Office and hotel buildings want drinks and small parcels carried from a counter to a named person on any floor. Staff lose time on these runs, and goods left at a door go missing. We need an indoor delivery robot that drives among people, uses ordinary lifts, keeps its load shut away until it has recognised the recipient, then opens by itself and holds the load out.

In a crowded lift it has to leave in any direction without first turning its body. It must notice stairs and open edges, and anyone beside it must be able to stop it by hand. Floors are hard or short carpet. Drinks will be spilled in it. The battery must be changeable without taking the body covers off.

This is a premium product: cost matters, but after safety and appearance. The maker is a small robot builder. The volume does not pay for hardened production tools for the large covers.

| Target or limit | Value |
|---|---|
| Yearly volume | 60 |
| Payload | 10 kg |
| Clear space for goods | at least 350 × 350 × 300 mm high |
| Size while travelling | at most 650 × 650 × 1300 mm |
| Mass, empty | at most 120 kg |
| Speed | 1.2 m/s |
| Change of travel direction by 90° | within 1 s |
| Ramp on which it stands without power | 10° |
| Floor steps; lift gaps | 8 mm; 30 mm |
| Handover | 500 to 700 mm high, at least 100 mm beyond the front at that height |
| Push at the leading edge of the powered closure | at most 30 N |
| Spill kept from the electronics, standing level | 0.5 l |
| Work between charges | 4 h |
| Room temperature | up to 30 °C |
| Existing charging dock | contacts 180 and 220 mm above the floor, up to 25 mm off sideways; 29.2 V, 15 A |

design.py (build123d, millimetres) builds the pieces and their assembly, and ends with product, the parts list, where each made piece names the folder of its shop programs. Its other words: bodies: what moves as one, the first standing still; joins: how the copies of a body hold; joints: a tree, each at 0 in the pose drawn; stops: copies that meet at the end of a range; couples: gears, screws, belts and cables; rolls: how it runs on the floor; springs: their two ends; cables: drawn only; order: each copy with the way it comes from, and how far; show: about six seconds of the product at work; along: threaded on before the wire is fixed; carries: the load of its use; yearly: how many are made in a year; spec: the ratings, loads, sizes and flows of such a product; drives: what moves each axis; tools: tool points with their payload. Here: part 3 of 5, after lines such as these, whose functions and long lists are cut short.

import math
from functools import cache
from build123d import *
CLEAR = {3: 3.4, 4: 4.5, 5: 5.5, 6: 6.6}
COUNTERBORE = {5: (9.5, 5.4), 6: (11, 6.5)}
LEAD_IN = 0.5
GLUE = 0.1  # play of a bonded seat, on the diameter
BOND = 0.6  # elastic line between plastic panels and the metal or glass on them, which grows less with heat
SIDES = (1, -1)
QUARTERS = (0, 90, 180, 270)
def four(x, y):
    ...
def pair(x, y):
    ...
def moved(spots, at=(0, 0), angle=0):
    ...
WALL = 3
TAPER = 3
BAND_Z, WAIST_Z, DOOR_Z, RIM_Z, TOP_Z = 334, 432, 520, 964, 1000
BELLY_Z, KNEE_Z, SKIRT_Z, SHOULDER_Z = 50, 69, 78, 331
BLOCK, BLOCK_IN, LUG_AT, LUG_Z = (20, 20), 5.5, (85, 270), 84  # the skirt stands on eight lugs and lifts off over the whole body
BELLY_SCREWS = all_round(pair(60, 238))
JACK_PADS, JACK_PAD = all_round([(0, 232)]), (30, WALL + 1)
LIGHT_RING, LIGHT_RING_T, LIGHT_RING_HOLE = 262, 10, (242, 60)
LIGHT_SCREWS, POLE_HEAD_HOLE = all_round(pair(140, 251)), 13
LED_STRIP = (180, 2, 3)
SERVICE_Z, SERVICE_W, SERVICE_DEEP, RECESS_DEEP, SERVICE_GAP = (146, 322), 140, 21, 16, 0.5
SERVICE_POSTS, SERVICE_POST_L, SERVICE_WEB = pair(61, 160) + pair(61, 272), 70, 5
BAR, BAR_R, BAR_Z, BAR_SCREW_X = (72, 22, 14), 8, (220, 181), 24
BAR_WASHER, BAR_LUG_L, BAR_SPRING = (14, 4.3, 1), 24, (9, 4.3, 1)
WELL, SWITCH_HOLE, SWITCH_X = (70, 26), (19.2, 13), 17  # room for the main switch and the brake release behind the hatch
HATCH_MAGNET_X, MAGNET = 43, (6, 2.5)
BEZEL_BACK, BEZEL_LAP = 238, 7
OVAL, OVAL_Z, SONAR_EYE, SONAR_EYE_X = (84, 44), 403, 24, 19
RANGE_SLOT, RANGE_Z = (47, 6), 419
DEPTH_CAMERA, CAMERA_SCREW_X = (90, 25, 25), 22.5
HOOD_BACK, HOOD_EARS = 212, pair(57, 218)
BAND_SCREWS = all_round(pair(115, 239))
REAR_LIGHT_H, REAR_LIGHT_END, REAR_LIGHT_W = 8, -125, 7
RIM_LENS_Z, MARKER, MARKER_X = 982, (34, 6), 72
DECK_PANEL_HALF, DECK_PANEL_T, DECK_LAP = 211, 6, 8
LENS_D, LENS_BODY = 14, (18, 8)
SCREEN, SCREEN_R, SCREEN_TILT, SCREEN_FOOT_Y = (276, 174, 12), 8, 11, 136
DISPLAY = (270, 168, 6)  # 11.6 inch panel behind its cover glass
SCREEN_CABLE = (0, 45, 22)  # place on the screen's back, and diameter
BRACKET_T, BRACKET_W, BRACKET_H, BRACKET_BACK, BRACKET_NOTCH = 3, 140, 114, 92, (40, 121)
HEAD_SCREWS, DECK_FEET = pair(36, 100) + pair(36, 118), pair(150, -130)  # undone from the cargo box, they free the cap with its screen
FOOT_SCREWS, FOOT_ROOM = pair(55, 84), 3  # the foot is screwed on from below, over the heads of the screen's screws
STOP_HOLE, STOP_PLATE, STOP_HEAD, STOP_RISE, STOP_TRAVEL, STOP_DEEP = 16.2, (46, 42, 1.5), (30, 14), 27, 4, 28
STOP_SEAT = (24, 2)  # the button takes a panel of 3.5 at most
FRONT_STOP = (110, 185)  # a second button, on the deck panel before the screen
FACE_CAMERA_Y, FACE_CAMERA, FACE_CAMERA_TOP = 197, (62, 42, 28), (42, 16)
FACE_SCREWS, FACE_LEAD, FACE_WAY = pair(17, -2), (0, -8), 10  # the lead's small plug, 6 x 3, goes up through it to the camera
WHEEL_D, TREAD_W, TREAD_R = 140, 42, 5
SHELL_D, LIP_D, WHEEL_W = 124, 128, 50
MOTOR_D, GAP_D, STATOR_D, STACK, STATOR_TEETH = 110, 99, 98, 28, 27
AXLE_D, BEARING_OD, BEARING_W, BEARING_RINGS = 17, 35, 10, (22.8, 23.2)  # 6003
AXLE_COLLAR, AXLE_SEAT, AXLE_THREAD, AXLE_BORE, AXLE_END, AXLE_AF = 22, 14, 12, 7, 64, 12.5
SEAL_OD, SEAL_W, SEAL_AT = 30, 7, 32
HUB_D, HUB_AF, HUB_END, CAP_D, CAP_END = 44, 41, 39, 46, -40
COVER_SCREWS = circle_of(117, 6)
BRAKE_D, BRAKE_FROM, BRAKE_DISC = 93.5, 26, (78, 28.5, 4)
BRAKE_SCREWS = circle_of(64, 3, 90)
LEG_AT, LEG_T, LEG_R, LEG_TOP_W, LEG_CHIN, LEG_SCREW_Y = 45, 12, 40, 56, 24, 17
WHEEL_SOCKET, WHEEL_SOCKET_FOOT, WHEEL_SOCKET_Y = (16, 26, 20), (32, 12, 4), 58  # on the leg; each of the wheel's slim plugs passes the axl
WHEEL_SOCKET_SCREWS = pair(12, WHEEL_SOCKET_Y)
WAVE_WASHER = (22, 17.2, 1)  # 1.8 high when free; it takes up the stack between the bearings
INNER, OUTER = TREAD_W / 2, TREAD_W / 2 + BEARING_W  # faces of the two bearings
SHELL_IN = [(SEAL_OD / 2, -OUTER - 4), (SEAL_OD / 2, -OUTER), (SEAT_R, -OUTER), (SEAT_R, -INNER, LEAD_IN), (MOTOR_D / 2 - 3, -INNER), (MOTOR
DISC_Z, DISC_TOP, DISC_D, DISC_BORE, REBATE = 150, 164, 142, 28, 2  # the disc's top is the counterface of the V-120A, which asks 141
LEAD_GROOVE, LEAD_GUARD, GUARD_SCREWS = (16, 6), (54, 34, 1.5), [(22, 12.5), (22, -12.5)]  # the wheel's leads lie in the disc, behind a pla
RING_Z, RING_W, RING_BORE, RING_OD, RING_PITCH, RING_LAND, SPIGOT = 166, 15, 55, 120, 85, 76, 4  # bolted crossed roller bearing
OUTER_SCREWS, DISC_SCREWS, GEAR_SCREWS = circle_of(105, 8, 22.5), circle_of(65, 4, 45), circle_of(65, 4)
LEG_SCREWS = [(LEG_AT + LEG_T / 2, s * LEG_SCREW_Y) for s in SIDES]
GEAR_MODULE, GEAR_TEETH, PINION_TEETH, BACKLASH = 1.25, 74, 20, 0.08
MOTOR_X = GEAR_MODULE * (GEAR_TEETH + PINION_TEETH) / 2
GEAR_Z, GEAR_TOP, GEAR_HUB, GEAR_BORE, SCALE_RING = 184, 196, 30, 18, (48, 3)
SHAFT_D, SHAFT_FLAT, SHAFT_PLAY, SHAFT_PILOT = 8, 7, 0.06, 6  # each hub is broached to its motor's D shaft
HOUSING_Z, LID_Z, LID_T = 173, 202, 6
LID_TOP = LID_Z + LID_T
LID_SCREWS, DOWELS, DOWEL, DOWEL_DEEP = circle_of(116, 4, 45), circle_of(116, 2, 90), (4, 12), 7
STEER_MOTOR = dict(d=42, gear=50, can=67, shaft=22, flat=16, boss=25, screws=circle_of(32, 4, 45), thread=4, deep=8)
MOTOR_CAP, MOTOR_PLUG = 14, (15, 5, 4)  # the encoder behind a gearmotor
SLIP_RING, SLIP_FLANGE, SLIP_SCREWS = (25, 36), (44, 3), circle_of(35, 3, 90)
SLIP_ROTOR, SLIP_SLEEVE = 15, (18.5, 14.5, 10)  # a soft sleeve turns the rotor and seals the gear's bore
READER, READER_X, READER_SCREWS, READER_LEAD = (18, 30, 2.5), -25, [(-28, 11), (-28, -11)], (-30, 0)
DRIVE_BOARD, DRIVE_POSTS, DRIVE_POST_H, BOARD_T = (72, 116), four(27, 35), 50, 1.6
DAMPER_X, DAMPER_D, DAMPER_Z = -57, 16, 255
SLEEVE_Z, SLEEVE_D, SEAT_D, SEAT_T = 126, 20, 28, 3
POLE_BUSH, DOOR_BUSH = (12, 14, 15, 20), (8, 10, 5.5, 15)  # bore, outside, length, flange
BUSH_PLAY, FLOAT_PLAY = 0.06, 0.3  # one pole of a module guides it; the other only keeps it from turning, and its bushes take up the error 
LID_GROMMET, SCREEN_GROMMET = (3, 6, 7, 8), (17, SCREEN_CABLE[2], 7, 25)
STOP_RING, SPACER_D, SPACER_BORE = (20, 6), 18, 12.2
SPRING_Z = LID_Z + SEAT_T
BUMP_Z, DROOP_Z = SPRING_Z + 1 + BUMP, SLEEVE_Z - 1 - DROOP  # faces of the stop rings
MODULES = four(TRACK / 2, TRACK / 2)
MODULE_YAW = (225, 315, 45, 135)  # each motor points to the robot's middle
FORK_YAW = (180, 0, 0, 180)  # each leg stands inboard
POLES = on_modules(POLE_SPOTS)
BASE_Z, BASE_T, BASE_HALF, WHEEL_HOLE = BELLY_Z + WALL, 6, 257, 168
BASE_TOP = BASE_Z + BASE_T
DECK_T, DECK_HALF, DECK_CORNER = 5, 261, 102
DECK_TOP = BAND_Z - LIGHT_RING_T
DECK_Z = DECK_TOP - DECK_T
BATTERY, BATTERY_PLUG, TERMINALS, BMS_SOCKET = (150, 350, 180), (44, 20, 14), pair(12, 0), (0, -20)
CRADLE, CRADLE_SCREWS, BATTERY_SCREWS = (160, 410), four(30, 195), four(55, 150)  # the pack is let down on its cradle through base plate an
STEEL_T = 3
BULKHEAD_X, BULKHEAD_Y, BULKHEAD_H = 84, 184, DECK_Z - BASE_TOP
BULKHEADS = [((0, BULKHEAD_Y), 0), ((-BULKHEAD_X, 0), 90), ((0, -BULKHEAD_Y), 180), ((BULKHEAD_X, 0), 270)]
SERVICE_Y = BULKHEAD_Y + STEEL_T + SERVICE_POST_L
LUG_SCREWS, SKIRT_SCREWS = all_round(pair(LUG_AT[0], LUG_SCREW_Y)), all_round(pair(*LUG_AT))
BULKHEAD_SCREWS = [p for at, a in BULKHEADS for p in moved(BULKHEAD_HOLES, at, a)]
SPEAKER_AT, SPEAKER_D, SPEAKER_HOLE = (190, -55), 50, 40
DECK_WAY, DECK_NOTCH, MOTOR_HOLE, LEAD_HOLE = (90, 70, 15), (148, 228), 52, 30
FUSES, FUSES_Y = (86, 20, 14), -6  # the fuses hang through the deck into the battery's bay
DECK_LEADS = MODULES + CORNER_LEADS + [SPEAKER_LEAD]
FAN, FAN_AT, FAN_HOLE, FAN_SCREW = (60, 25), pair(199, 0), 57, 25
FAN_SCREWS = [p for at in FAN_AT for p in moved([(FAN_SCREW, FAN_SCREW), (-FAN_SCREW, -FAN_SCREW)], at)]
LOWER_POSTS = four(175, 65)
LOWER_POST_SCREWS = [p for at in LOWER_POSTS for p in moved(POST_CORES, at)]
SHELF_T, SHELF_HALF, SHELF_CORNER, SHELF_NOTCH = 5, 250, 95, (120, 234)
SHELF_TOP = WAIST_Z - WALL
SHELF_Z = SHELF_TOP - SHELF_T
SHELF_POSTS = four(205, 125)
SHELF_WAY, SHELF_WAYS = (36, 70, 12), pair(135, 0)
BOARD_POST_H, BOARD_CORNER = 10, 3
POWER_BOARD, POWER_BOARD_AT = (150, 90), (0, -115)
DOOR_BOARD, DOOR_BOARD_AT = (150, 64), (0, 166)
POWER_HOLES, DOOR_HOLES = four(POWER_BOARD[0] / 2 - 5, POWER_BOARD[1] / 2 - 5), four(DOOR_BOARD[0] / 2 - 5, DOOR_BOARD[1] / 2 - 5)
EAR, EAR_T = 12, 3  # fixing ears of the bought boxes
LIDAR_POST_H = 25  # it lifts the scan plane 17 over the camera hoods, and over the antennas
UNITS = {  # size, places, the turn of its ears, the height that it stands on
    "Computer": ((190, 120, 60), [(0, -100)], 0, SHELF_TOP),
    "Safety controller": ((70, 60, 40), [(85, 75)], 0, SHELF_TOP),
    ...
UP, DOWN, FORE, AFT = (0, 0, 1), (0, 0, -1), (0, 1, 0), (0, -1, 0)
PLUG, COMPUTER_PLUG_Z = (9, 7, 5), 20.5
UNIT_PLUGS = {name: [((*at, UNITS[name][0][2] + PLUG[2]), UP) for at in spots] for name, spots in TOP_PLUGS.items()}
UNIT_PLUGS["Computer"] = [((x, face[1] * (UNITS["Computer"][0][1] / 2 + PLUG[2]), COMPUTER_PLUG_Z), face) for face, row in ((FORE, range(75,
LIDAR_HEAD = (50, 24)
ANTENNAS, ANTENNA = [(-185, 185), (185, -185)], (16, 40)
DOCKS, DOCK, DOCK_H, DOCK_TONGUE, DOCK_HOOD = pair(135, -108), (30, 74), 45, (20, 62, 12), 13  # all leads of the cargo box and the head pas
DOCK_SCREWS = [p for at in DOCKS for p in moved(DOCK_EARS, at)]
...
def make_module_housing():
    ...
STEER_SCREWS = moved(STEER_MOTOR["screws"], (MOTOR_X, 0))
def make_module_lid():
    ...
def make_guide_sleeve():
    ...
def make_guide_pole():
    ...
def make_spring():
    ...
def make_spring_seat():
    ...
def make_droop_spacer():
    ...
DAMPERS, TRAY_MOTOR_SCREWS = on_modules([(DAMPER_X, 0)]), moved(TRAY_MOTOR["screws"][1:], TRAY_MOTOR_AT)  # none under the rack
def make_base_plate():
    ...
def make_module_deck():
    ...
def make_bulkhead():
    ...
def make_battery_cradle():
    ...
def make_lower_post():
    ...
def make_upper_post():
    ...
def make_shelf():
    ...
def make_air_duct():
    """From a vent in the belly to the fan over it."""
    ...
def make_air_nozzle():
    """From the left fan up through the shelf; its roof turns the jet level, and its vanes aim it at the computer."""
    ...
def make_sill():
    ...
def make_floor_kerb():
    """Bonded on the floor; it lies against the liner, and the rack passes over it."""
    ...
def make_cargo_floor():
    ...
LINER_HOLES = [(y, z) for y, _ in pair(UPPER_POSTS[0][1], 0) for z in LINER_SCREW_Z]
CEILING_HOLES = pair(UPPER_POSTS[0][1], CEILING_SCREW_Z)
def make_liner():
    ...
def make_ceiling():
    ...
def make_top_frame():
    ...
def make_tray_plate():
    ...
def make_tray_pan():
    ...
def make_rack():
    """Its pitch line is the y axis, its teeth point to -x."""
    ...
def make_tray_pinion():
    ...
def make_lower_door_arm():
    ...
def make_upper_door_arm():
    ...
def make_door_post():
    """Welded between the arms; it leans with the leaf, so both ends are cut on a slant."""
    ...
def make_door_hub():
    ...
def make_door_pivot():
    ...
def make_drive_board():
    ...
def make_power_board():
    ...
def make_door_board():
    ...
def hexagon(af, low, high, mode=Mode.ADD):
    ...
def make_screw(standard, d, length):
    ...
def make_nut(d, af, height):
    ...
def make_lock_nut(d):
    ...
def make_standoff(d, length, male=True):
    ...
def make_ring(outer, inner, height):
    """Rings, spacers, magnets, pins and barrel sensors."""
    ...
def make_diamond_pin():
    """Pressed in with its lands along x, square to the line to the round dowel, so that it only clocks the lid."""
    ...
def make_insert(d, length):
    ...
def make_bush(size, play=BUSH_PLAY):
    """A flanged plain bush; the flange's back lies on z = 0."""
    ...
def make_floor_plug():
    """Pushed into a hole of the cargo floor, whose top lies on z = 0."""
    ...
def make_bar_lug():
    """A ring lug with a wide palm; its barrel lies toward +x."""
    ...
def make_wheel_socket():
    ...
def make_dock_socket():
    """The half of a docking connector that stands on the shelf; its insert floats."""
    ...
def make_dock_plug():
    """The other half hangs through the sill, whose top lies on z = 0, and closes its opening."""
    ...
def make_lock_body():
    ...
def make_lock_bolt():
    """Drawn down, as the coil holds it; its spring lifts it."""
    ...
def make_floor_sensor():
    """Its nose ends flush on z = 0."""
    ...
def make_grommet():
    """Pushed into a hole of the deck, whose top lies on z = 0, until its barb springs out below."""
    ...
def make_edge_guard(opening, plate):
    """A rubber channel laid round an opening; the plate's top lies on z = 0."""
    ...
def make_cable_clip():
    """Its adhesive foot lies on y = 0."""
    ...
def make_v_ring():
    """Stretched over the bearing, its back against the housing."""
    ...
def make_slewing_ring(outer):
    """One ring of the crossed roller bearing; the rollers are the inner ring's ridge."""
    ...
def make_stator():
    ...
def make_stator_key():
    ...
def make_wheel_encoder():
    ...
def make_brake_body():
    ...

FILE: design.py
def make_brake_disc():
    disc_d, disc_z, disc_t = BRAKE_DISC
    with BuildPart() as disc:
        rod(disc_d, disc_z, disc_z + disc_t)
        with BuildSketch(Plane.XY.offset(disc_z)):
            Circle(HUB_D / 2 + 0.05)
            Rectangle(HUB_AF + 0.1, disc_d, mode=Mode.INTERSECT)
        extrude(amount=disc_t, mode=Mode.SUBTRACT)
    return disc.part


def make_gearmotor(size):
    """A planetary gearmotor with encoder; the shaft points to +z from the face at z = 0."""
    r, gear, end = size["d"] / 2, -size["gear"], -size["gear"] - size["can"]
    with BuildPart() as motor:
        turned([(0.9 * r, end - MOTOR_CAP), (0.9 * r, end), (r - 0.1, end, 1), (r - 0.1, gear), (r, gear), (r, 0, 0.4), (size["boss"] / 2, 0), (size["boss"] / 2, 2.5)])
        block(MOTOR_PLUG, (0, 0, end - MOTOR_CAP - MOTOR_PLUG[2]))
        bore(size["thread"], -size["deep"], 0, size["screws"])
        bore(SHAFT_D + 0.1, -8, 3)
    return motor.part


def make_motor_shaft(length, flat):
    with BuildPart() as shaft:
        turned([(SHAFT_D / 2, -8), (SHAFT_D / 2, length, 0.4)])
        block((2, SHAFT_D, flat), (SHAFT_FLAT - SHAFT_D / 2 + 1, 0, length - flat), Mode.SUBTRACT)
    return shaft.part


def make_worm_motor():
    """It stands on its face; the shaft points down."""
    with BuildPart() as motor:
        extrude(rounded(*WORM_BOX[:2], 3, (0, WORM_END - WORM_BOX[1] / 2)), WORM_BOX[2])
        rod(WORM_CAN[0], WORM_BOX[1] - WORM_END, WORM_BOX[1] - WORM_END + WORM_CAN[1], [(0, WORM_BOX[2] / 2)], plane=BACK)
        rod(13, -1, 0)
        bore(SHAFT_D + 0.1, -1, 8)
        bore(4, 0, 6, WORM_HOLES)
    return motor.part


def make_slip_ring():
    with BuildPart() as body:
        turned([(SLIP_FLANGE[0] / 2, 0), (SLIP_FLANGE[0] / 2, SLIP_FLANGE[1]), (SLIP_RING[0] / 2, SLIP_FLANGE[1]), (SLIP_RING[0] / 2, SLIP_RING[1], 1)])
        bore(SLIP_ROTOR + 0.1, 0, SLIP_RING[1] - 4)
        drilled((CLEAR[3], SLIP_SCREWS))
    return body.part


def make_reader():
    with BuildPart() as reader:
        block(READER, (READER_X, 0, -READER[2]))
        drilled((CLEAR[3], READER_SCREWS))
    return reader.part


def make_damper_body():
    with BuildPart() as body:
        turned([(DAMPER_D / 2, DAMPER_Z, 1), (DAMPER_D / 2, DECK_Z, 1), (3, DECK_Z), (3, DECK_TOP + 9, LEAD_IN)])
        bore(5.1, DAMPER_Z, DECK_Z - 6)
    return body.part


def make_damper_rod():
    with BuildPart() as part:
        rod(5, LID_Z + 1, DAMPER_Z + 40)
        hexagon(8, LID_TOP, LID_TOP + 4)
    return part.part


def make_battery():
    with BuildPart() as pack:
        extrude(rounded(*BATTERY[:2], 8), BATTERY[2])
        chamfer(pack.edges().group_by(Axis.Z)[-1], 3)
        block(BATTERY_PLUG, (0, 0, BATTERY[2]))
        rod(14, BATTERY[2], BATTERY[2] + BATTERY_PLUG[2], [BMS_SOCKET])
        bore(6, 0, 10, BATTERY_SCREWS)
    return pack.part


def make_unit(name):
    """A bought box on two ears."""
    length, width, height = UNITS[name][0]
    with BuildPart() as unit:
        extrude(rounded(length, width, 4), height)
        extrude(rounded(length + 2 * EAR, min(width, 24), 3), EAR_T)
        drilled((CLEAR[4], pair((length + EAR) / 2, 0)))
        if name in ("Computer", "Converter", "Shunt regulator"):  # fins
            with Locations((0, 0, height)):
                with GridLocations(10, 0, length // 10 - 1, 1):
                    Box(6, width, height / 2, mode=Mode.SUBTRACT)
        for at, face in UNIT_PLUGS[name]:
            with Locations(Plane(at, x_dir=(1, 0, 0), z_dir=face)):
                Box(*PLUG[:2], PLUG[2] + height / 3, align=UNDER)
        if name == "Fuse block":
            block(FUSES, (0, FUSES_Y, -FUSES[2]))
        if name == "Lidar":
            turned([(LIDAR_HEAD[0] / 2, height), (LIDAR_HEAD[0] / 2, height + LIDAR_HEAD[1], 3)])
    return unit.part


def make_fan():
    side, height = FAN
    with BuildPart() as fan:
        extrude(square(side / 2, 4), height)
        drilled((FAN_HOLE, [(0, 0)]), (CLEAR[4], four(FAN_SCREW, FAN_SCREW)))
        rod(26, 0, height - 2)
        with PolarLocations(FAN_HOLE / 4 + 6, 4):
            Box(FAN_HOLE / 2 - 10, 3, 3, align=ON_TOP)  # struts
        with Locations((0, 0, height / 2 + 1)):
            with PolarLocations(19.5, 7):
                Box(15, 1.2, 18, rotation=(35, 0, 0))  # blades
    return fan.part


def make_air_filter():
    """The frame and its cross; the mesh is left out."""
    pane = FILTER[0] / 2 - FILTER_FRAME - 1
    with BuildPart() as frame:
        extrude(rounded(*FILTER), FILTER_T)
        for at in four(pane / 2 + 1, pane / 2 + 1):
            cut_through(rounded(pane, pane, 2, at))
    return frame.part


def make_speaker():
    with BuildPart() as speaker:
        turned([(SPEAKER_D / 2, 0), (SPEAKER_D / 2, 3), (12, 9), (12, 17, 1)])
    return speaker.part


@cache
def make_stud_part(d, height, thread, stud):
    """An antenna, a stop or a glide on its stud."""
    with BuildPart() as part:
        turned([(thread / 2, -stud), (thread / 2, 0), (d / 2, 0), (d / 2, height, 1)])
    return part.part

def make_rail():
    with BuildPart() as rail:
        extrude(rail_section(0), RAIL[1] / 2, both=True)
        with Locations((0, 0, RAIL[2])):
            with GridLocations(1, RAIL_PITCH, 1, RAIL_HOLES):
                CounterBoreHole(1.75, 3, RAIL_SINK)
    return rail.part


def rail_section(play):
    w, n, h = RAIL[0] / 2 + play, 6.3 + play, RAIL[2]
    side = [(w, 0), (w, 0.45 * h), (n, 0.58 * h), (n, 0.68 * h), (w, 0.8 * h), (w, h + play)]
    return polygon(side + [(-x, z) for x, z in side[::-1]], BACK)


def make_carriage():
    with BuildPart() as carriage:
        block(CARRIAGE, (0, 0, CARRIAGE_H - CARRIAGE[2]))
        cut_through(rail_section(0.1))
        bore(3, CARRIAGE_H - 4, CARRIAGE_H, CARRIAGE_HOLES)
    return carriage.part


def make_depth_camera():
    width, height, depth = DEPTH_CAMERA
    with BuildPart() as camera:
        extrude(slot((width, height), (0, 0)), depth)
        bore(9, depth - 1, depth, [(x, 0) for x in (-30, -10, 12, 30)])
        bore(3, 0, 5, pair(CAMERA_SCREW_X, 0))
    return camera.part


def make_sonar():
    face = half(OVAL_Z) - 2 - BEZEL_BACK
    with BuildPart() as sonar:
        extrude(slot((OVAL[0] - 0.2, OVAL[1] - 0.2), (0, 0)), face)
        fillet(sonar.edges().group_by(Axis.Z)[-1], 2)
        with Locations(*up(pair(SONAR_EYE_X, 0), face)):
            Cone(SONAR_EYE / 4, SONAR_EYE / 2 + 2, 5, align=UNDER, mode=Mode.SUBTRACT)
    return sonar.part


def make_slot_insert(size, depth):
    """A sensor or lamp whose nose fills a slot."""
    with BuildPart() as part:
        extrude(slot((size[0] - 0.2, size[1] - 0.2), (0, 0)), depth)
        block((size[0] + 4, size[1] + 4, 3), (0, 0, -3))
    return part.part


def make_camera(barrel, flange=True):
    with BuildPart() as camera:
        rod(LENS_D, 0, barrel)
        bore(7, barrel - 1, barrel)
        if flange:
            block((LENS_BODY[0], LENS_BODY[0], LENS_BODY[1]), (0, 0, -LENS_BODY[1]))
    return camera.part


def make_display():
    with BuildPart() as display:
        extrude(display_pocket(0), DISPLAY[2])
    return display.part


def make_display_tape():
    with BuildPart() as tape:
        extrude(display_rim(0), BOND, dir=DOWN)
    return tape.part


def make_led_strip():
    with BuildPart() as strip:
        block(LED_STRIP, (0, 0, 0))
    return strip.part


def make_rocker_switch():
    with BuildPart() as switch:
        block((SWITCH_HOLE[0] - 0.2, SWITCH_HOLE[1] - 0.2, 14), (0, 0, -14))
        block((21, 15, 2), (0, 0, 0))
        block((15, 10, 4), (0, 0, 2))
        block((SWITCH_HOLE[0] + 1, 5, 1), (0, 0, -WALL - 1.1))  # its clips
    return switch.part


def make_stop_body():
    with BuildPart() as body:
        turned([(7.5, -STOP_DEEP), (7.5, -10), (8, -10), (8, 0), (10, 0), (10, 5, 1)])
        bore(13.2, -STOP_TRAVEL, 5)
    return body.part


def make_stop_head():
    with BuildPart() as head:
        rod(STOP_HEAD[0], STOP_RISE - STOP_HEAD[1], STOP_RISE)
        fillet(head.edges().group_by(Axis.Z)[-1], 7)
        rod(13, 0, STOP_RISE - 2)
    return head.part


# ---- Where every copy stands
HERE = [Location()]
MIDDLE = [(0, 0)]
HOUSINGS = [Pos(*at) * Rot(0, 0, yaw) for at, yaw in zip(MODULES, MODULE_YAW)]
FORKS = [Pos(*at) * Rot(0, 0, yaw) for at, yaw in zip(MODULES, FORK_YAW)]
WHEELS = [fork * Plane((0, 0, WHEEL_D / 2), x_dir=(0, 1, 0), z_dir=(1, 0, 0)).location for fork in FORKS]
PINION_TURNS = [((housing - fork) * GEAR_TEETH + 180) / PINION_TEETH % (360 / PINION_TEETH) for housing, fork in zip(MODULE_YAW, FORK_YAW)]  # a tooth in a gap
PINIONS = [housing * Pos(MOTOR_X, 0, GEAR_Z) * Rot(0, 0, turn) for housing, turn in zip(HOUSINGS, PINION_TURNS)]
FACES = [Rot(0, 0, yaw) for yaw in QUARTERS]
DOOR_HUBS = [Pos(*at) * Rot(0, 0, yaw) for at, yaw in zip(pair(*PIVOT), (0, 180))]
TRAY_PINION = Pos(*TRAY_MOTOR_AT, FLOOR_Z + TRAY_MOTOR["shaft"]) * Rot(180, 0, 0)
DRIVE_BOARD_Z = LID_TOP + DRIVE_POST_H
STOP = STOP_PLANE * Pos(0, 0, STOP_PLATE[2])
FACE_HOUSING = Pos(0, FACE_CAMERA_Y, TOP_Z)
RIM_INSIDE = half(RIM_LENS_Z + LENS_BODY[0] / 2) - WALL - 0.05
DOOR_POST_Y = half(LOWER_ARM_Z + STEEL_T) - WALL - BOND - DOOR_POST[1] / 2 * math.hypot(1, LEAN)
BAR_ENDS = down(BAR_SCREWS, -SERVICE_DEEP, SERVICE_PLANE)
BAR_LUGS = [BAR_ENDS[0], BAR_ENDS[3] * Rot(0, 0, 180)]


def within(frames, places):
    return [frame * place for frame in frames for place in places]


def level(z):
    return up(MIDDLE, z)


def ahead(spots, y):
    """Places on a face that looks forward; spots are (x, z)."""
    return [Plane((x, y, z), x_dir=(-1, 0, 0), z_dir=(0, 1, 0)).location for x, z in spots]


def inside_liner(spots):
    return [facing((s * LINER_HALF, y, z), (-s, 0, 0)) for s in SIDES for y, z in spots]


def both_doors(z):
    """An arm whose underside lies at z."""
    return [Pos(0, 0, z), Pos(0, 0, z + STEEL_T) * Rot(0, 180, 0)]


def on_flat(z, length):
    """A set screw whose tip bears on a motor shaft's flat."""
    return [facing((SHAFT_FLAT - SHAFT_D / 2 + length, 0, z), (1, 0, 0))]


BLOCKS = within(FACES, up(pair(*LUG_AT), LUG_Z)) + up(DECK_FEET, TOP_Z - DECK_PANEL_T - BLOCK[1])
# Screws and plain nuts in metal go in with medium thread locker; the nylon-insert nuts need none.
SCREWS = {  # standard, thread, length, places
    "Cover screw": ("ISO10642", 3, 10, within(WHEELS, up(COVER_SCREWS, WHEEL_W / 2))),
    "Brake screw": ("ISO4762", 4, 20, within(WHEELS, up(BRAKE_SCREWS, LEG_AT + LEG_T))),
    "Leg screw": ("ISO4762", 6, 16, within(FORKS, up(LEG_SCREWS, DISC_TOP - COUNTERBORE[6][1]))),
    "Disc screw": ("ISO4762", 5, 20, within(FORKS, down(DISC_SCREWS, DISC_Z + COUNTERBORE[5][1]))),
    "Guard screw": ("ISO7380", 3, 6, within(FORKS, down(GUARD_SCREWS, DISC_Z - LEAD_GUARD[2]))),
    "Wheel socket screw": ("ISO4762", 3, 12, within(WHEELS, up(WHEEL_SOCKET_SCREWS, LEG_AT + LEG_T + WHEEL_SOCKET_FOOT[2]))),
    "Gear screw": ("ISO4762", 5, 20, within(FORKS, up(GEAR_SCREWS, GEAR_TOP - COUNTERBORE[5][1]))),
    "Ring screw": ("ISO4762", 5, 20, within(HOUSINGS, down(OUTER_SCREWS, RING_Z + COUNTERBORE[5][1]))),
    "Steering motor screw": ("ISO10642", 4, 12, within(HOUSINGS, down(STEER_SCREWS, LID_Z))),
    "Pinion set screw": ("ISO4026", 4, 6, within(PINIONS, on_flat(PINION_SET_Z, 6))),
    "Lid screw": ("ISO4762", 4, 12, within(HOUSINGS, up(LID_SCREWS, LID_TOP))),
    "Slip ring screw": ("ISO4762", 3, 8, within(HOUSINGS, up(SLIP_SCREWS, LID_TOP + SLIP_FLANGE[1]))),
    "Reader screw": ("ISO4762", 3, 8, within(HOUSINGS, down(READER_SCREWS, LID_Z - READER[2]))),
    "Drive board screw": ("ISO4762", 3, 6, within(HOUSINGS, up(DRIVE_POSTS, DRIVE_BOARD_Z + BOARD_T))),
    "Pole foot screw": ("ISO10642", 6, 20, down(POLES, BASE_Z)),
    "Pole top screw": ("ISO7380", 6, 16, up(POLES, DECK_TOP)),
    "Bulkhead foot screw": ("ISO10642", 5, 12, down(BULKHEAD_SCREWS, BASE_Z)),
    "Bulkhead top screw": ("ISO7380", 5, 10, up(BULKHEAD_SCREWS, DECK_TOP)),
    "Battery screw": ("ISO7380", 6, 10, down(BATTERY_SCREWS, BELLY_Z)),
    "Cradle screw": ("ISO7380", 5, 8, down(CRADLE_SCREWS, BELLY_Z)),
    "Lug screw": ("ISO4762", 5, 8, up(LUG_SCREWS, BASE_TOP + STEEL_T)),
    "Skirt screw": ("ISO7380", 4, 10, down(SKIRT_SCREWS, LUG_Z - STEEL_T)),
    "Service panel screw": ("ISO4762", 3, 10, up(SERVICE_POSTS, SERVICE_Y + SERVICE_WEB, BACK)),
    "Belly screw": ("ISO7380", 5, 10, down(BELLY_SCREWS, BELLY_Z)),
    "Lower post foot screw": ("ISO7380", 5, 16, down(LOWER_POST_SCREWS, DECK_Z)),
    "Lower post top screw": ("ISO7380", 5, 16, up(LOWER_POST_SCREWS, SILL_TOP)),
    "Upper post foot screw": ("ISO7380", 5, 16, down(UPPER_POST_SCREWS, SILL_Z)),
    "Upper post top screw": ("ISO7380", 5, 16, up(UPPER_POST_SCREWS, FRAME_TOP)),
    "Duct screw": ("ISO10642", 4, 12, down(DUCT_SCREWS, BASE_Z)),
    "Nozzle screw": ("ISO7380", 4, 12, up(NOZZLE_SCREWS, SHELF_TOP)),
    "Fan screw": ("ISO4762", 4, 30, up(FAN_SCREWS, DECK_TOP + FAN[1])),
    "Deck unit screw": ("ISO7380", 4, 8, up(unit_screws(*DECK_UNITS), DECK_TOP + EAR_T)),
    "Shelf unit screw": ("ISO7380", 4, 8, up(unit_screws(*SHELF_UNITS) + DOCK_SCREWS, SHELF_TOP + EAR_T) + up(unit_screws("Lidar"), SHELF_TOP + LIDAR_POST_H + EAR_T)),
    "Dock screw": ("ISO7380", 4, 8, up(DOCK_SCREWS, SILL_TOP + EAR_T)),
    "Power board screw": ("ISO4762", 3, 6, up(moved(POWER_HOLES, POWER_BOARD_AT), DECK_TOP + BOARD_POST_H + BOARD_T)),
    "Door board screw": ("ISO4762", 3, 6, up(moved(DOOR_HOLES, DOOR_BOARD_AT), SHELF_TOP + BOARD_POST_H + BOARD_T)),
    "Bar screw": ("ISO4762", 4, 10, within(BAR_ENDS, level(BAR_WASHER[2] + BAR_SPRING[2]))),
    "Light ring screw": ("ISO7380", 4, 16, up(LIGHT_SCREWS, BAND_Z)),
    "Shelf screw": ("ISO7380", 5, 12, up(SHELF_POSTS, SHELF_TOP)),
    "Band screw": ("ISO7380", 4, 8, up(BAND_SCREWS, WAIST_Z)),
    "Hood screw": ("ISO4762", 4, 10, within(FACES, up(HOOD_EARS, SHELF_TOP + 5))),
    "Camera screw": ("ISO4762", 3, 8, within(FACES, up(pair(CAMERA_SCREW_X, CAMERA_Z), -HOOD_BACK, BACK))),
    "Waist screw": ("ISO4762", 4, 8, up(WAIST_SCREWS, DOOR_Z)),
    "Floor screw": ("ISO7380", 5, 25, up(FLOOR_SPACERS, FLOOR_TOP)),
    "Rail screw": ("ISO4762", 3, 10, up(RAIL_SCREWS, FLOOR_TOP + RAIL[2] - RAIL_SINK)),
    "Tray motor screw": ("ISO4762", 3, 10, up(TRAY_MOTOR_SCREWS, FLOOR_TOP)),
    "Tray set screw": ("ISO4026", 3, 5, within([TRAY_PINION], on_flat(TRAY_SET_Z, 5))),
    "Carriage screw": ("ISO10642", 3, 8, up(CARRIAGE_SCREWS, PAN_Z)),
    "Rack screw": ("ISO10642", 3, 10, up(RACK_SCREWS, PAN_Z)),
    "Pan screw": ("ISO7380", 4, 8, up(PAN_SCREWS, PAN_Z + WALL)),
    "Liner screw": ("ISO7380", 4, 10, inside_liner(LINER_HOLES)),
    "Ceiling screw": ("ISO7380", 4, 10, inside_liner(CEILING_HOLES)),
    "Hub set screw": ("ISO4026", 4, 6, within(DOOR_HUBS, on_flat(HUB_SET_Z, 6))),
    "Door motor screw": ("ISO7380", 4, 10, down(WORM_SCREWS, FRAME_Z)),
    "Rib screw": ("ISO7380", 4, 6, up(RIB_SCREWS, FRAME_TOP + RIB_T)),
    "Head screw": ("ISO7380", 4, 16, up(HEAD_SCREWS, TOP_Z + BRACKET_T)),
    "Cap screw": ("ISO7380", 4, 12, down(HEAD_SCREWS + DECK_FEET, FRAME_Z)),
    "Screen screw": ("ISO7380", 4, 8, down(VESA_HOLES, -BRACKET_T, SCREEN_PLANE)),
    "Foot screw": ("ISO7380", 4, 12, down(FOOT_SCREWS, TOP_Z - DECK_PANEL_T)),
    "Camera housing screw": ("ISO4762", 3, 12, within([FACE_HOUSING], down(FACE_SCREWS, -DECK_PANEL_T))),
}
PLACES = {
    **dict.fromkeys(("Belly pan", "Skirt", "Band", "Waist", "Rear panel", "Right leaf", "Left leaf", "Top rim", "Screen bracket", "Screen foot", "Liner", "Ceiling", "Top frame"), HERE),
    "Lower door arm": both_doors(LOWER_ARM_Z),
    "Upper door arm": both_doors(UPPER_ARM_Z),
    "Door post": [place * Rot(TAPER, 0, 0) for place in up(pair(DOOR_POST_X, DOOR_POST_Y), LOWER_ARM_Z + STEEL_T)],
    "Post tape": up(pair(DOOR_POST_X, 0), 0),
    "Corner pad": [Rot(0, 0, yaw - 45) for yaw in QUARTERS],
    **dict.fromkeys(("Service panel", "Hatch"), [SERVICE_PLANE.location]),
    "Charging bar": up([(0, on_slope(z)) for z in BAR_Z], -RECESS_DEEP, SERVICE_PLANE),
    "Panel magnet": down(HATCH_MAGNETS, 0, SERVICE_PLANE),
    "Hatch magnet": up(HATCH_MAGNETS, 0, SERVICE_PLANE),
    "Main switch": up(SWITCHES[1:], WALL - SERVICE_DEEP, SERVICE_PLANE),
    "Release switch": up(SWITCHES[:1], WALL - SERVICE_DEEP, SERVICE_PLANE),
    "Bar lug": BAR_LUGS,
    "Bar washer": BAR_ENDS[1:3],
    "Bar spring washer": within(BAR_ENDS, level(BAR_WASHER[2])),
    "Service standoff": up(SERVICE_POSTS, BULKHEAD_Y + STEEL_T, BACK),
    "Skirt lug": within(FACES, up(pair(LUG_AT[0], 0), 0)),
    "Cover block": BLOCKS,
    "Block insert": within(BLOCKS, down(MIDDLE, 0)),
    "Light ring": level(DECK_TOP),
    "LED strip": within(FACES, up([(0, LIGHT_RING_HOLE[0] - LED_STRIP[1] / 2)], SHOULDER_Z)) + up([(0, REAR_LIGHT_W + LED_STRIP[1] / 2 - half(RIM_Z))], RIM_Z + 2),
    "Front bezel": FACES[::2],
    "Side bezel": FACES[1::2],
    "Sonar": within(FACES[::2], ahead([(0, OVAL_Z)], BEZEL_BACK)),
    "Range sensor": within(FACES[1::2], ahead([(0, RANGE_Z)], BEZEL_BACK)),
    "Camera hood": FACES,
    "Depth camera": within(FACES, ahead([(0, CAMERA_Z)], CAMERA_Y)),
    "Side panel": FACES[::2],
    **dict.fromkeys(("Panel rib", "Rib tape"), [Rot(0, 0, yaw) * Pos(x, 0) for yaw in RIB_YAWS for x, _ in pair(RIB_AT, 0)]),
    "Deck panel": level(TOP_Z - DECK_PANEL_T),
    "Rear light": level(RIM_Z),
    "Marker light": ahead(RIM_SLOTS, RIM_INSIDE),
    "Small camera": ahead([(0, RIM_LENS_Z)], RIM_INSIDE) + down([CARGO_CAMERA], CEILING_Z + LINER_T),
    "Camera housing": [FACE_HOUSING],
    "Face camera": within([FACE_HOUSING], up(MIDDLE, -16, FACE_PLANE)),
    "Housing insert": within([FACE_HOUSING], up(FACE_SCREWS, 6)),
    "Screen shell": [SCREEN_PLANE.location],
    **dict.fromkeys(("Display", "Display tape"), up(MIDDLE, SCREEN[2] - DISPLAY[2], SCREEN_PLANE)),
    "Foot insert": down(FOOT_SCREWS, TOP_Z),
    "Screen insert": down(VESA_HOLES, 0, SCREEN_PLANE),
    "Stop plate": [STOP_PLANE.location, *up([FRONT_STOP], TOP_Z)],
    **dict.fromkeys(("Stop button body", "Stop button head"), [STOP, *up([FRONT_STOP], TOP_Z + STOP_PLATE[2])]),
    "Stop button nut": down(MIDDLE, -STOP_SEAT[1], STOP_PLANE) + down([FRONT_STOP], TOP_Z - STOP_SEAT[1]),
    "Head standoff": up(HEAD_SCREWS, FRAME_TOP),
    "Deck standoff": within(BLOCKS[-2:], down(MIDDLE, 0)),
    **dict.fromkeys(("Wheel shell", "Wheel cover", "Tread", "Axle", "Stator", "Stator key", "Brake body", "Brake disc"), WHEELS),
    "Magnet ring": within(WHEELS, level(-STACK / 2)),
    **dict.fromkeys(("Wheel bearing inner ring", "Wheel bearing outer ring"), within(WHEELS, level(-OUTER) + level(INNER))),
    "Shaft seal": within(WHEELS, level(SEAL_AT)),
    "Wheel encoder": within(WHEELS, level(-OUTER)),
    "Encoder magnet": within(WHEELS, down(MIDDLE, SHELL_IN[0][1])),
    "Fork leg": within(WHEELS, level(LEG_AT)),
    "Axle nut": within(WHEELS, level(LEG_AT + LEG_T)),
    "Wheel socket": within(WHEELS, level(LEG_AT + LEG_T)),
    "Wave washer": within(WHEELS, level(-INNER)),
    "Lead guard": within(FORKS, level(DISC_Z - LEAD_GUARD[2])),
    **dict.fromkeys(("Rotary disc", "Steering gear"), FORKS),
    "Steering bearing inner ring": within(FORKS, level(RING_Z)),
    "Encoder ring": within(FORKS, level(GEAR_TOP)),
    **dict.fromkeys(("Slip ring rotor", "Slip ring sleeve"), within(FORKS, level(GEAR_Z))),
    **dict.fromkeys(("Module housing", "V-ring"), HOUSINGS),
    "Steering bearing outer ring": within(HOUSINGS, level(RING_Z)),
    "Dowel": within(HOUSINGS, up(DOWELS[:1], LID_Z - DOWEL_DEEP)),
    "Diamond pin": within(HOUSINGS, up(DOWELS[1:], LID_Z - DOWEL_DEEP)),
    **dict.fromkeys(("Module lid", "Encoder reader"), within(HOUSINGS, level(LID_Z))),
    "Steering motor": within(HOUSINGS, down([(MOTOR_X, 0)], LID_TOP)),
    "Steering motor shaft": within(PINIONS, down(MIDDLE, LID_TOP - GEAR_Z)),
    "Steering pinion": PINIONS,
    "Slip ring body": within(HOUSINGS, level(LID_TOP)),
    "Drive board standoff": within(HOUSINGS, up(DRIVE_POSTS, LID_TOP)),
    "Drive board": within(HOUSINGS, level(DRIVE_BOARD_Z)),
    **dict.fromkeys(("Damper body", "Damper rod"), up(DAMPERS, 0)),
    "Damper nut": up(DAMPERS, DECK_TOP),
    **dict.fromkeys(("Guide sleeve", "Guide pole", "Spring seat", "Droop spacer"), up(POLES, 0)),
    "Upper bush": up(POLES[::2], SPRING_Z),
    "Lower bush": down(POLES[::2], SLEEVE_Z),
    "Floating bush": [place for at in POLES[1::2] for place in up([at], SPRING_Z) + down([at], SLEEVE_Z)],
    "Spring": up(POLES, SPRING_Z),
    "Bump ring": up(POLES, BUMP_Z),
    "Droop ring": down(POLES, DROOP_Z),
    "Base plate": level(BASE_Z),
    "Bulkhead": [Pos(*at, BASE_TOP) * Rot(0, 0, yaw) for at, yaw in BULKHEADS],
    "Battery": level(BASE_Z),
    "Battery cradle": level(BELLY_Z),
    "Speaker": up([SPEAKER_AT], BASE_TOP),
    "Floor sensor": FLOOR_SENSORS,
    "Jack pad": down(JACK_PADS, BASE_Z),
    "Module deck": level(DECK_Z),
    "Lower post": up(LOWER_POSTS, DECK_TOP),
    "Grommet": up(DECK_LEADS, DECK_TOP),
    "Deck guard": level(DECK_TOP),
    "Shelf guard": up(SHELF_WAYS, SHELF_TOP),
    "Sill guard": up([SILL_WAY_AT], SILL_TOP),
    "Sill grommet": up(TRAY_SENSORS[:1], SILL_TOP),
    "Dock socket": up(DOCKS, SHELF_TOP),
    "Dock plug": up(DOCKS, SILL_TOP),
    "Lidar standoff": up(unit_screws("Lidar"), SHELF_TOP),
    "Cable clip": [place for z in CLIP_Z for place in up(pair(RISERS[0][0], -LINER_HALF - LINER_T), z)],
    "Fan": up(FAN_AT[:1], DECK_TOP) + down(FAN_AT[1:], DECK_TOP + FAN[1]),  # each blows toward its struts: the right one down to the outlet, the left one up into the nozzle
    "Air duct": [Rot(0, 0, yaw) for yaw in VENT_YAWS],
    "Duct insert": down(DUCT_SCREWS, BASE_TOP),
    "Air nozzle": HERE,
    "Nozzle insert": up(NOZZLE_SCREWS, SHELF_Z),
    "Air filter": down(VENTS[1:], BASE_Z),
    **{name: [Pos(*at, z) * Rot(0, 0, turn) for at in spots] for name, (_, spots, turn, z) in UNITS.items()},
    "Power board standoff": up(moved(POWER_HOLES, POWER_BOARD_AT), DECK_TOP),
    "Power board": up([POWER_BOARD_AT], DECK_TOP + BOARD_POST_H),
    "Shelf standoff": up(SHELF_POSTS, DECK_TOP),
    "Shelf": level(SHELF_Z),
    "Antenna": up(ANTENNAS, SHELF_TOP),
    "Door board standoff": up(moved(DOOR_HOLES, DOOR_BOARD_AT), SHELF_TOP),
    "Door board": up([DOOR_BOARD_AT], SHELF_TOP + BOARD_POST_H),
    "Sill": level(SILL_Z),
    "Upper post": up(UPPER_POSTS, SILL_TOP),
    "Door pivot": up(pair(*PIVOT), 0),
    "Pivot nut": down(pair(*PIVOT), SILL_Z),
    "Floor spacer": up(FLOOR_SPACERS, SILL_TOP),
    "Cargo floor": level(FLOOR_Z),
    "Floor kerb": level(FLOOR_TOP),
    "Motor kerb": up([TRAY_MOTOR_AT], FLOOR_TOP),
    "Floor plug": up(LOWER_POST_SCREWS, FLOOR_TOP),

    "Rail": up(pair(RAIL_X, RAIL_Y), FLOOR_TOP),
    "Carriage": up(pair(RAIL_X, CARRIAGE_Y), FLOOR_TOP),
    "Buffer": up(BUFFERS, FLOOR_TOP) + up(DOOR_STOPS, SILL_TOP),
    "Tray sensor": down(TRAY_SENSORS, TRAY_Z - RACK[2] - SENSOR_GAP),
    **dict.fromkeys(("Tray motor", "Tray motor shaft"), up([TRAY_MOTOR_AT], FLOOR_Z)),
    "Tray pinion": [TRAY_PINION],
    "Rack": up([(RACK_X, RACK_Y)], TRAY_Z - RACK[2]),
    "Tray plate": level(TRAY_Z),
    "Tray pan": level(PAN_Z),
    "Door bush": down(pair(*PIVOT), LOWER_ARM_Z),
    "Door glide": down(pair(*GLIDE_AT), LOWER_ARM_Z),
    "Door hub": DOOR_HUBS,
    "Door keeper": up(pair(*KEEPER_AT), HUB_Z),
    "Friction washer": up(pair(*PIVOT), HUB_Z),
    "Thrust washer": down(pair(*PIVOT), UPPER_ARM_Z),
    "Clutch spring": up(pair(*PIVOT), CLUTCH_NUT_Z),
    "Clutch nut": down(pair(*PIVOT), CLUTCH_NUT_Z),
    **dict.fromkeys(("Door lock body", "Door lock bolt"), up(pair(*LOCK_AT), 0)),
    "Door motor": up(pair(*PIVOT), FRAME_TOP),
    "Door motor shaft": within(DOOR_HUBS, down(MIDDLE, FRAME_TOP)),
    "Door sensor": up(DOOR_SENSORS, HUB_Z + SENSOR_GAP),
    "Sensor nut": down(TRAY_SENSORS, FLOOR_Z) + up(DOOR_SENSORS, FRAME_TOP),
    "Lid grommet": within(HOUSINGS, up([READER_LEAD], LID_TOP)),
    "Screen grommet": down([SCREEN_CABLE[:2]], -BRACKET_T, SCREEN_PLANE),
    **{name: row[3] for name, row in SCREWS.items()},
}


def stand(name, piece):
    return [place * piece for place in PLACES[name]]


def screws(name):
    return stand(name, make_screw(*SCREWS[name][:3]))


if __name__ == "__main__":
    assembly = Compound(children=[
        PLACES["Belly pan"][0] * make_belly_pan(),  # Belly pan-1
        PLACES["Skirt"][0] * make_skirt(),  # Skirt-1
        PLACES["Band"][0] * make_band(),  # Band-1
        PLACES["Waist"][0] * make_waist(),  # Waist-1
        PLACES["Rear panel"][0] * make_rear_panel(),  # Rear panel-1
        PLACES["Right leaf"][0] * make_right_leaf(),  # Right leaf-1
        PLACES["Left leaf"][0] * make_left_leaf(),  # Left leaf-1
        PLACES["Top rim"][0] * make_top_rim(),  # Top rim-1
        PLACES["Screen bracket"][0] * make_screen_bracket(),  # Screen bracket-1
        PLACES["Screen foot"][0] * make_screen_foot(),  # Screen foot-1
        PLACES["Liner"][0] * make_liner(),  # Liner-1
        PLACES["Ceiling"][0] * make_ceiling(),  # Ceiling-1
        PLACES["Top frame"][0] * make_top_frame(),  # Top frame-1
        *stand("Lower door arm", make_lower_door_arm()),  # Lower door arm
        *stand("Upper door arm", make_upper_door_arm()),  # Upper door arm
        *stand("Door post", make_door_post()),  # Door post
        *stand("Post tape", make_tape()),  # Post tape
        *stand("Corner pad", make_corner_pad()),  # Corner pad
        PLACES["Service panel"][0] * make_service_panel(),  # Service panel-1
        PLACES["Hatch"][0] * make_hatch(),  # Hatch-1
        *stand("Charging bar", make_charging_bar()),  # Charging bar
        *stand("Panel magnet", make_ring(MAGNET[0], 0, MAGNET[1])),  # Panel magnet
        *stand("Hatch magnet", make_ring(MAGNET[0], 0, MAGNET[1])),  # Hatch magnet
        PLACES["Main switch"][0] * make_rocker_switch(),  # Main switch-1
        PLACES["Release switch"][0] * make_rocker_switch(),  # Release switch-1
        *stand("Bar lug", make_bar_lug()),  # Bar lug
        *stand("Bar washer", make_ring(*BAR_WASHER)),  # Bar washer
        *stand("Bar spring washer", make_ring(*BAR_SPRING)),  # Bar spring washer
        *stand("Service standoff", make_standoff(3, SERVICE_POST_L)),  # Service standoff
        *stand("Skirt lug", make_skirt_lug()),  # Skirt lug
        *stand("Cover block", make_cover_block()),  # Cover block
        *stand("Block insert", make_insert(4, 8)),  # Block insert
        PLACES["Light ring"][0] * make_light_ring(),  # Light ring-1
        *stand("LED strip", make_led_strip()),  # LED strip
        *stand("Front bezel", make_front_bezel()),  # Front bezel
        *stand("Side bezel", make_side_bezel()),  # Side bezel
        *stand("Sonar", make_sonar()),  # Sonar
        *stand("Range sensor", make_slot_insert(RANGE_SLOT, 11)),  # Range sensor
        *stand("Camera hood", make_camera_hood()),  # Camera hood
        *stand("Depth camera", make_depth_camera()),  # Depth camera
        *stand("Side panel", make_side_panel()),  # Side panel
        *stand("Panel rib", make_panel_rib()),  # Panel rib
        *stand("Rib tape", make_tape()),  # Rib tape
        PLACES["Deck panel"][0] * make_deck_panel(),  # Deck panel-1
        PLACES["Rear light"][0] * make_rear_light(),  # Rear light-1
        *stand("Marker light", make_slot_insert(MARKER, 3.3)),  # Marker light
        *stand("Small camera", make_camera(3.5)),  # Small camera
        PLACES["Camera housing"][0] * make_camera_housing(),  # Camera housing-1
        PLACES["Face camera"][0] * make_camera(15, flange=False),  # Face camera-1
        *stand("Housing insert", make_insert(3, 6)),  # Housing insert
        PLACES["Screen shell"][0] * make_screen_shell(),  # Screen shell-1
        PLACES["Display"][0] * make_display(),  # Display-1
        PLACES["Display tape"][0] * make_display_tape(),  # Display tape-1
        *stand("Foot insert", make_insert(4, 8)),  # Foot insert
        *stand("Screen insert", make_insert(4, 6)),  # Screen insert
        *stand("Stop plate", make_stop_plate()),  # Stop plate
        *stand("Stop button body", make_stop_body()),  # Stop button body
        *stand("Stop button head", make_stop_head()),  # Stop button head
        *stand("Stop button nut", make_ring(20, 16, 4)),  # Stop button nut
        *stand("Head standoff", make_standoff(4, HEAD_POST_L, male=False)),  # Head standoff
        *stand("Deck standoff", make_standoff(4, HEAD_POST_L - BLOCK[1])),  # Deck standoff
        *stand("Wheel shell", make_wheel_shell()),  # Wheel shell
        *stand("Wheel cover", make_wheel_cover()),  # Wheel cover
        *stand("Tread", make_tread()),  # Tread
        *stand("Axle", make_axle()),  # Axle
        *stand("Stator", make_stator()),  # Stator
        *stand("Stator key", make_stator_key()),  # Stator key
        *stand("Brake body", make_brake_body()),  # Brake body
        *stand("Brake disc", make_brake_disc()),  # Brake disc
        *stand("Magnet ring", make_ring(MOTOR_D - GLUE, GAP_D, STACK)),  # Magnet ring
        *stand("Wheel bearing inner ring", make_ring(BEARING_RINGS[0], AXLE_D, BEARING_W)),  # Wheel bearing inner ring
        *stand("Wheel bearing outer ring", make_ring(BEARING_OD, BEARING_RINGS[1], BEARING_W)),  # Wheel bearing outer ring
        *stand("Shaft seal", make_ring(SEAL_OD, AXLE_D, SEAL_W)),  # Shaft seal
        *stand("Wheel encoder", make_wheel_encoder()),  # Wheel encoder
        *stand("Encoder magnet", make_ring(MAGNET[0], 0, MAGNET[1])),  # Encoder magnet
        *stand("Fork leg", make_fork_leg()),  # Fork leg
        *stand("Axle nut", make_nut(AXLE_THREAD, 18, 6)),  # Axle nut
        *stand("Wheel socket", make_wheel_socket()),  # Wheel socket
        *stand("Wave washer", make_ring(*WAVE_WASHER)),  # Wave washer
        *stand("Lead guard", make_lead_guard()),  # Lead guard
        *stand("Rotary disc", make_rotary_disc()),  # Rotary disc
        *stand("Steering gear", make_steering_gear()),  # Steering gear
        *stand("Steering bearing inner ring", make_slewing_ring(outer=False)),  # Steering bearing inner ring
        *stand("Encoder ring", make_ring(SCALE_RING[0], GEAR_HUB + GLUE, SCALE_RING[1])),  # Encoder ring
        *stand("Slip ring rotor", make_ring(SLIP_ROTOR, 0, LID_TOP + SLIP_RING[1] - 4.1 - GEAR_Z)),  # Slip ring rotor
        *stand("Slip ring sleeve", make_ring(*SLIP_SLEEVE)),  # Slip ring sleeve
        *stand("Module housing", make_module_housing()),  # Module housing
        *stand("V-ring", make_v_ring()),  # V-ring
        *stand("Steering bearing outer ring", make_slewing_ring(outer=True)),  # Steering bearing outer ring
        *stand("Dowel", make_ring(DOWEL[0], 0, DOWEL[1])),  # Dowel
        *stand("Diamond pin", make_diamond_pin()),  # Diamond pin
        *stand("Module lid", make_module_lid()),  # Module lid
        *stand("Encoder reader", make_reader()),  # Encoder reader
        *stand("Steering motor", make_gearmotor(STEER_MOTOR)),  # Steering motor
        *stand("Steering motor shaft", make_motor_shaft(STEER_MOTOR["shaft"], STEER_MOTOR["flat"])),  # Steering motor shaft
        *stand("Steering pinion", make_steering_pinion()),  # Steering pinion
        *stand("Slip ring body", make_slip_ring()),  # Slip ring body
        *stand("Drive board standoff", make_standoff(3, DRIVE_POST_H)),  # Drive board standoff
        *stand("Drive board", make_drive_board()),  # Drive board
        *stand("Damper body", make_damper_body()),  # Damper body
        *stand("Damper rod", make_damper_rod()),  # Damper rod
        *stand("Damper nut", make_lock_nut(6)),  # Damper nut
        *stand("Guide sleeve", make_guide_sleeve()),  # Guide sleeve
        *stand("Guide pole", make_guide_pole()),  # Guide pole
        *stand("Spring seat", make_spring_seat()),  # Spring seat
        *stand("Droop spacer", make_droop_spacer()),  # Droop spacer
        *stand("Upper bush", make_bush(POLE_BUSH)),  # Upper bush
        *stand("Lower bush", make_bush(POLE_BUSH)),  # Lower bush
        *stand("Floating bush", make_bush(POLE_BUSH, FLOAT_PLAY)),  # Floating bush
        *stand("Spring", make_spring()),  # Spring
        *stand("Bump ring", make_ring(STOP_RING[0], SPACER_BORE, STOP_RING[1])),  # Bump ring
        *stand("Droop ring", make_ring(STOP_RING[0], SPACER_BORE, STOP_RING[1])),  # Droop ring
        PLACES["Base plate"][0] * make_base_plate(),  # Base plate-1
        *stand("Bulkhead", make_bulkhead()),  # Bulkhead
        PLACES["Battery"][0] * make_battery(),  # Battery-1
        PLACES["Battery cradle"][0] * make_battery_cradle(),  # Battery cradle-1
        PLACES["Speaker"][0] * make_speaker(),  # Speaker-1
        *stand("Floor sensor", make_floor_sensor()),  # Floor sensor
        *stand("Jack pad", make_stud_part(*JACK_PAD, 6, BASE_T)),  # Jack pad
        PLACES["Module deck"][0] * make_module_deck(),  # Module deck-1
        *stand("Lower post", make_lower_post()),  # Lower post
        *stand("Grommet", make_grommet()),  # Grommet
        PLACES["Deck guard"][0] * make_edge_guard(DECK_WAY, DECK_T),  # Deck guard-1
        *stand("Shelf guard", make_edge_guard(SHELF_WAY, SHELF_T)),  # Shelf guard
        PLACES["Sill guard"][0] * make_edge_guard(SILL_WAY, SILL_T),  # Sill guard-1
        PLACES["Sill grommet"][0] * make_bush(SILL_GROMMET),  # Sill grommet-1
        *stand("Dock socket", make_dock_socket()),  # Dock socket
        *stand("Dock plug", make_dock_plug()),  # Dock plug
        *stand("Lidar standoff", make_standoff(4, LIDAR_POST_H)),  # Lidar standoff
        *stand("Cable clip", make_cable_clip()),  # Cable clip
        *stand("Fan", make_fan()),  # Fan
        *stand("Air duct", make_air_duct()),  # Air duct
        *stand("Duct insert", make_insert(4, 8)),  # Duct insert
        PLACES["Air nozzle"][0] * make_air_nozzle(),  # Air nozzle-1
        *stand("Nozzle insert", make_insert(4, 8)),  # Nozzle insert
        PLACES["Air filter"][0] * make_air_filter(),  # Air filter-1
        PLACES["Computer"][0] * make_unit("Computer"),  # Computer-1
        PLACES["Safety controller"][0] * make_unit("Safety controller"),  # Safety controller-1
        PLACES["Router"][0] * make_unit("Router"),  # Router-1
        PLACES["Inertial unit"][0] * make_unit("Inertial unit"),  # Inertial unit-1
        *stand("Lidar", make_unit("Lidar")),  # Lidar
        *stand("Converter", make_unit("Converter")),  # Converter
        PLACES["Fuse block"][0] * make_unit("Fuse block"),  # Fuse block-1
        *stand("Contactor", make_unit("Contactor")),  # Contactor
        PLACES["Shunt regulator"][0] * make_unit("Shunt regulator"),  # Shunt regulator-1
        PLACES["Release battery"][0] * make_unit("Release battery"),  # Release battery-1
        *stand("Power board standoff", make_standoff(3, BOARD_POST_H)),  # Power board standoff
        PLACES["Power board"][0] * make_power_board(),  # Power board-1
        *stand("Shelf standoff", make_standoff(5, SHELF_Z - DECK_TOP)),  # Shelf standoff
        PLACES["Shelf"][0] * make_shelf(),  # Shelf-1
        *stand("Antenna", make_stud_part(*ANTENNA, 4, 6)),  # Antenna
        *stand("Door board standoff", make_standoff(3, BOARD_POST_H)),  # Door board standoff
        PLACES["Door board"][0] * make_door_board(),  # Door board-1
        PLACES["Sill"][0] * make_sill(),  # Sill-1
        *stand("Upper post", make_upper_post()),  # Upper post
        *stand("Door pivot", make_door_pivot()),  # Door pivot
        *stand("Pivot nut", make_lock_nut(6)),  # Pivot nut
        *stand("Floor spacer", make_ring(FLOOR_SPACER_D, 5.3, FLOOR_Z - SILL_TOP)),  # Floor spacer
        PLACES["Cargo floor"][0] * make_cargo_floor(),  # Cargo floor-1
        PLACES["Floor kerb"][0] * make_floor_kerb(),  # Floor kerb-1
        PLACES["Motor kerb"][0] * make_ring(*MOTOR_KERB, KERB[1]),  # Motor kerb-1
        *stand("Floor plug", make_floor_plug()),  # Floor plug
        *stand("Rail", make_rail()),  # Rail
        *stand("Carriage", make_carriage()),  # Carriage
        *stand("Buffer", make_stud_part(BUFFER_D, 10, 4, 5)),  # Buffer
        *stand("Tray sensor", make_ring(8, 0, SENSOR_L)),  # Tray sensor
        PLACES["Tray motor"][0] * make_gearmotor(TRAY_MOTOR),  # Tray motor-1
        PLACES["Tray motor shaft"][0] * make_motor_shaft(TRAY_MOTOR["shaft"], TRAY_MOTOR["flat"]),  # Tray motor shaft-1
        PLACES["Tray pinion"][0] * make_tray_pinion(),  # Tray pinion-1
        PLACES["Rack"][0] * make_rack(),  # Rack-1
        PLACES["Tray plate"][0] * make_tray_plate(),  # Tray plate-1
        PLACES["Tray pan"][0] * make_tray_pan(),  # Tray pan-1
        *stand("Door bush", make_bush(DOOR_BUSH)),  # Door bush
        *stand("Door glide", make_stud_part(GLIDE_D, LOWER_ARM_Z - SILL_TOP, GLIDE_STEM, STEEL_T)),  # Door glide
        *stand("Door hub", make_door_hub()),  # Door hub
        *stand("Door keeper", make_stud_part(GLIDE_D, FRAME_Z - HUB_Z - KEEPER_GAP, GLIDE_STEM, STEEL_T)),  # Door keeper
        *stand("Friction washer", make_ring(HUB_FLANGE[0], CLUTCH_BORE, CLUTCH_T)),  # Friction washer
        *stand("Thrust washer", make_ring(THRUST_D, CLUTCH_BORE, CLUTCH_T)),  # Thrust washer
        *stand("Clutch spring", make_ring(DISC_SPRING[0], CLUTCH_BORE, DISC_SPRING[1])),  # Clutch spring
        *stand("Clutch nut", make_nut(HUB_STEM, 18, 6)),  # Clutch nut
        *stand("Door lock body", make_lock_body()),  # Door lock body
        *stand("Door lock bolt", make_lock_bolt()),  # Door lock bolt
        *stand("Door motor", make_worm_motor()),  # Door motor
        *stand("Door motor shaft", make_motor_shaft(WORM_SHAFT, 12)),  # Door motor shaft
        *stand("Door sensor", make_ring(8, 0, SENSOR_L)),  # Door sensor
        *stand("Sensor nut", make_nut(8, 13, 4)),  # Sensor nut
        *stand("Lid grommet", make_bush(LID_GROMMET)),  # Lid grommet
        PLACES["Screen grommet"][0] * make_bush(SCREEN_GROMMET),  # Screen grommet-1
        *screws("Cover screw"),  # Cover screw
        *screws("Brake screw"),  # Brake screw
        *screws("Leg screw"),  # Leg screw
        *screws("Disc screw"),  # Disc screw
        *screws("Guard screw"),  # Guard screw
        *screws("Wheel socket screw"),  # Wheel socket screw
        *screws("Gear screw"),  # Gear screw
        *screws("Ring screw"),  # Ring screw
        *screws("Steering motor screw"),  # Steering motor screw
        *screws("Pinion set screw"),  # Pinion set screw
        *screws("Lid screw"),  # Lid screw
        *screws("Slip ring screw"),  # Slip ring screw
        *screws("Reader screw"),  # Reader screw
        *screws("Drive board screw"),  # Drive board screw
        *screws("Pole foot screw"),  # Pole foot screw
        *screws("Pole top screw"),  # Pole top screw
        *screws("Bulkhead foot screw"),  # Bulkhead foot screw
        *screws("Bulkhead top screw"),  # Bulkhead top screw
        *screws("Battery screw"),  # Battery screw
        *screws("Cradle screw"),  # Cradle screw
        *screws("Lug screw"),  # Lug screw
        *screws("Skirt screw"),  # Skirt screw
        *screws("Service panel screw"),  # Service panel screw
        *screws("Belly screw"),  # Belly screw
        *screws("Lower post foot screw"),  # Lower post foot screw
        *screws("Lower post top screw"),  # Lower post top screw
        *screws("Upper post foot screw"),  # Upper post foot screw
        *screws("Upper post top screw"),  # Upper post top screw
        *screws("Duct screw"),  # Duct screw
        *screws("Nozzle screw"),  # Nozzle screw
        *screws("Fan screw"),  # Fan screw
        *screws("Deck unit screw"),  # Deck unit screw
        *screws("Shelf unit screw"),  # Shelf unit screw
        *screws("Dock screw"),  # Dock screw
        *screws("Power board screw"),  # Power board screw
        *screws("Door board screw"),  # Door board screw
        *screws("Bar screw"),  # Bar screw
        *screws("Light ring screw"),  # Light ring screw
        *screws("Shelf screw"),  # Shelf screw
        *screws("Band screw"),  # Band screw
        *screws("Hood screw"),  # Hood screw
        *screws("Camera screw"),  # Camera screw
        *screws("Waist screw"),  # Waist screw
        *screws("Floor screw"),  # Floor screw
        *screws("Rail screw"),  # Rail screw
        *screws("Tray motor screw"),  # Tray motor screw
        *screws("Tray set screw"),  # Tray set screw
        *screws("Carriage screw"),  # Carriage screw
        *screws("Rack screw"),  # Rack screw
        *screws("Pan screw"),  # Pan screw
        *screws("Liner screw"),  # Liner screw
        *screws("Ceiling screw"),  # Ceiling screw
        *screws("Hub set screw"),  # Hub set screw
        *screws("Door motor screw"),  # Door motor screw
        *screws("Rib screw"),  # Rib screw
        *screws("Head screw"),  # Head screw
        *screws("Cap screw"),  # Cap screw
        *screws("Screen screw"),  # Screen screw
        *screws("Foot screw"),  # Foot screw
        *screws("Camera housing screw"),  # Camera housing screw
    ])


# ---- Bodies, joins and the order of assembly
def every(*names):
    return [f"{name}-{k + 1}" for name in names for k in range(len(PLACES[name]))]


def share(k, count, *names):
    """The copies that belong to the k-th of so many like groups."""
    return [copy for name in names for n in [len(PLACES[name]) // count] for copy in every(name)[k * n:(k + 1) * n]]


def way(frame, direction):
    return [round(v, 6) for v in (frame * Pos(*direction)).position - frame.position]


def against(direction):
    return [-v for v in direction]


def put(copies, direction=None, travel=40):
    return {"put": copies, **({"from": list(direction), "travel": travel} if direction else {})}


def built(name, steps, direction, travel):
    """A group that is built aside and then put in."""
    return [{"group": name, "steps": steps}, put(["@" + name], direction, travel)]


def joined(first, second, how):
    """Pairs the copies of two pieces; the more numerous are shared out evenly."""
    a, b = (every(n) if isinstance(n, str) else n for n in (first, second))
    count = max(len(a), len(b))
    return [[a[k * len(a) // count], b[k * len(b) // count], how] for k in range(count)]
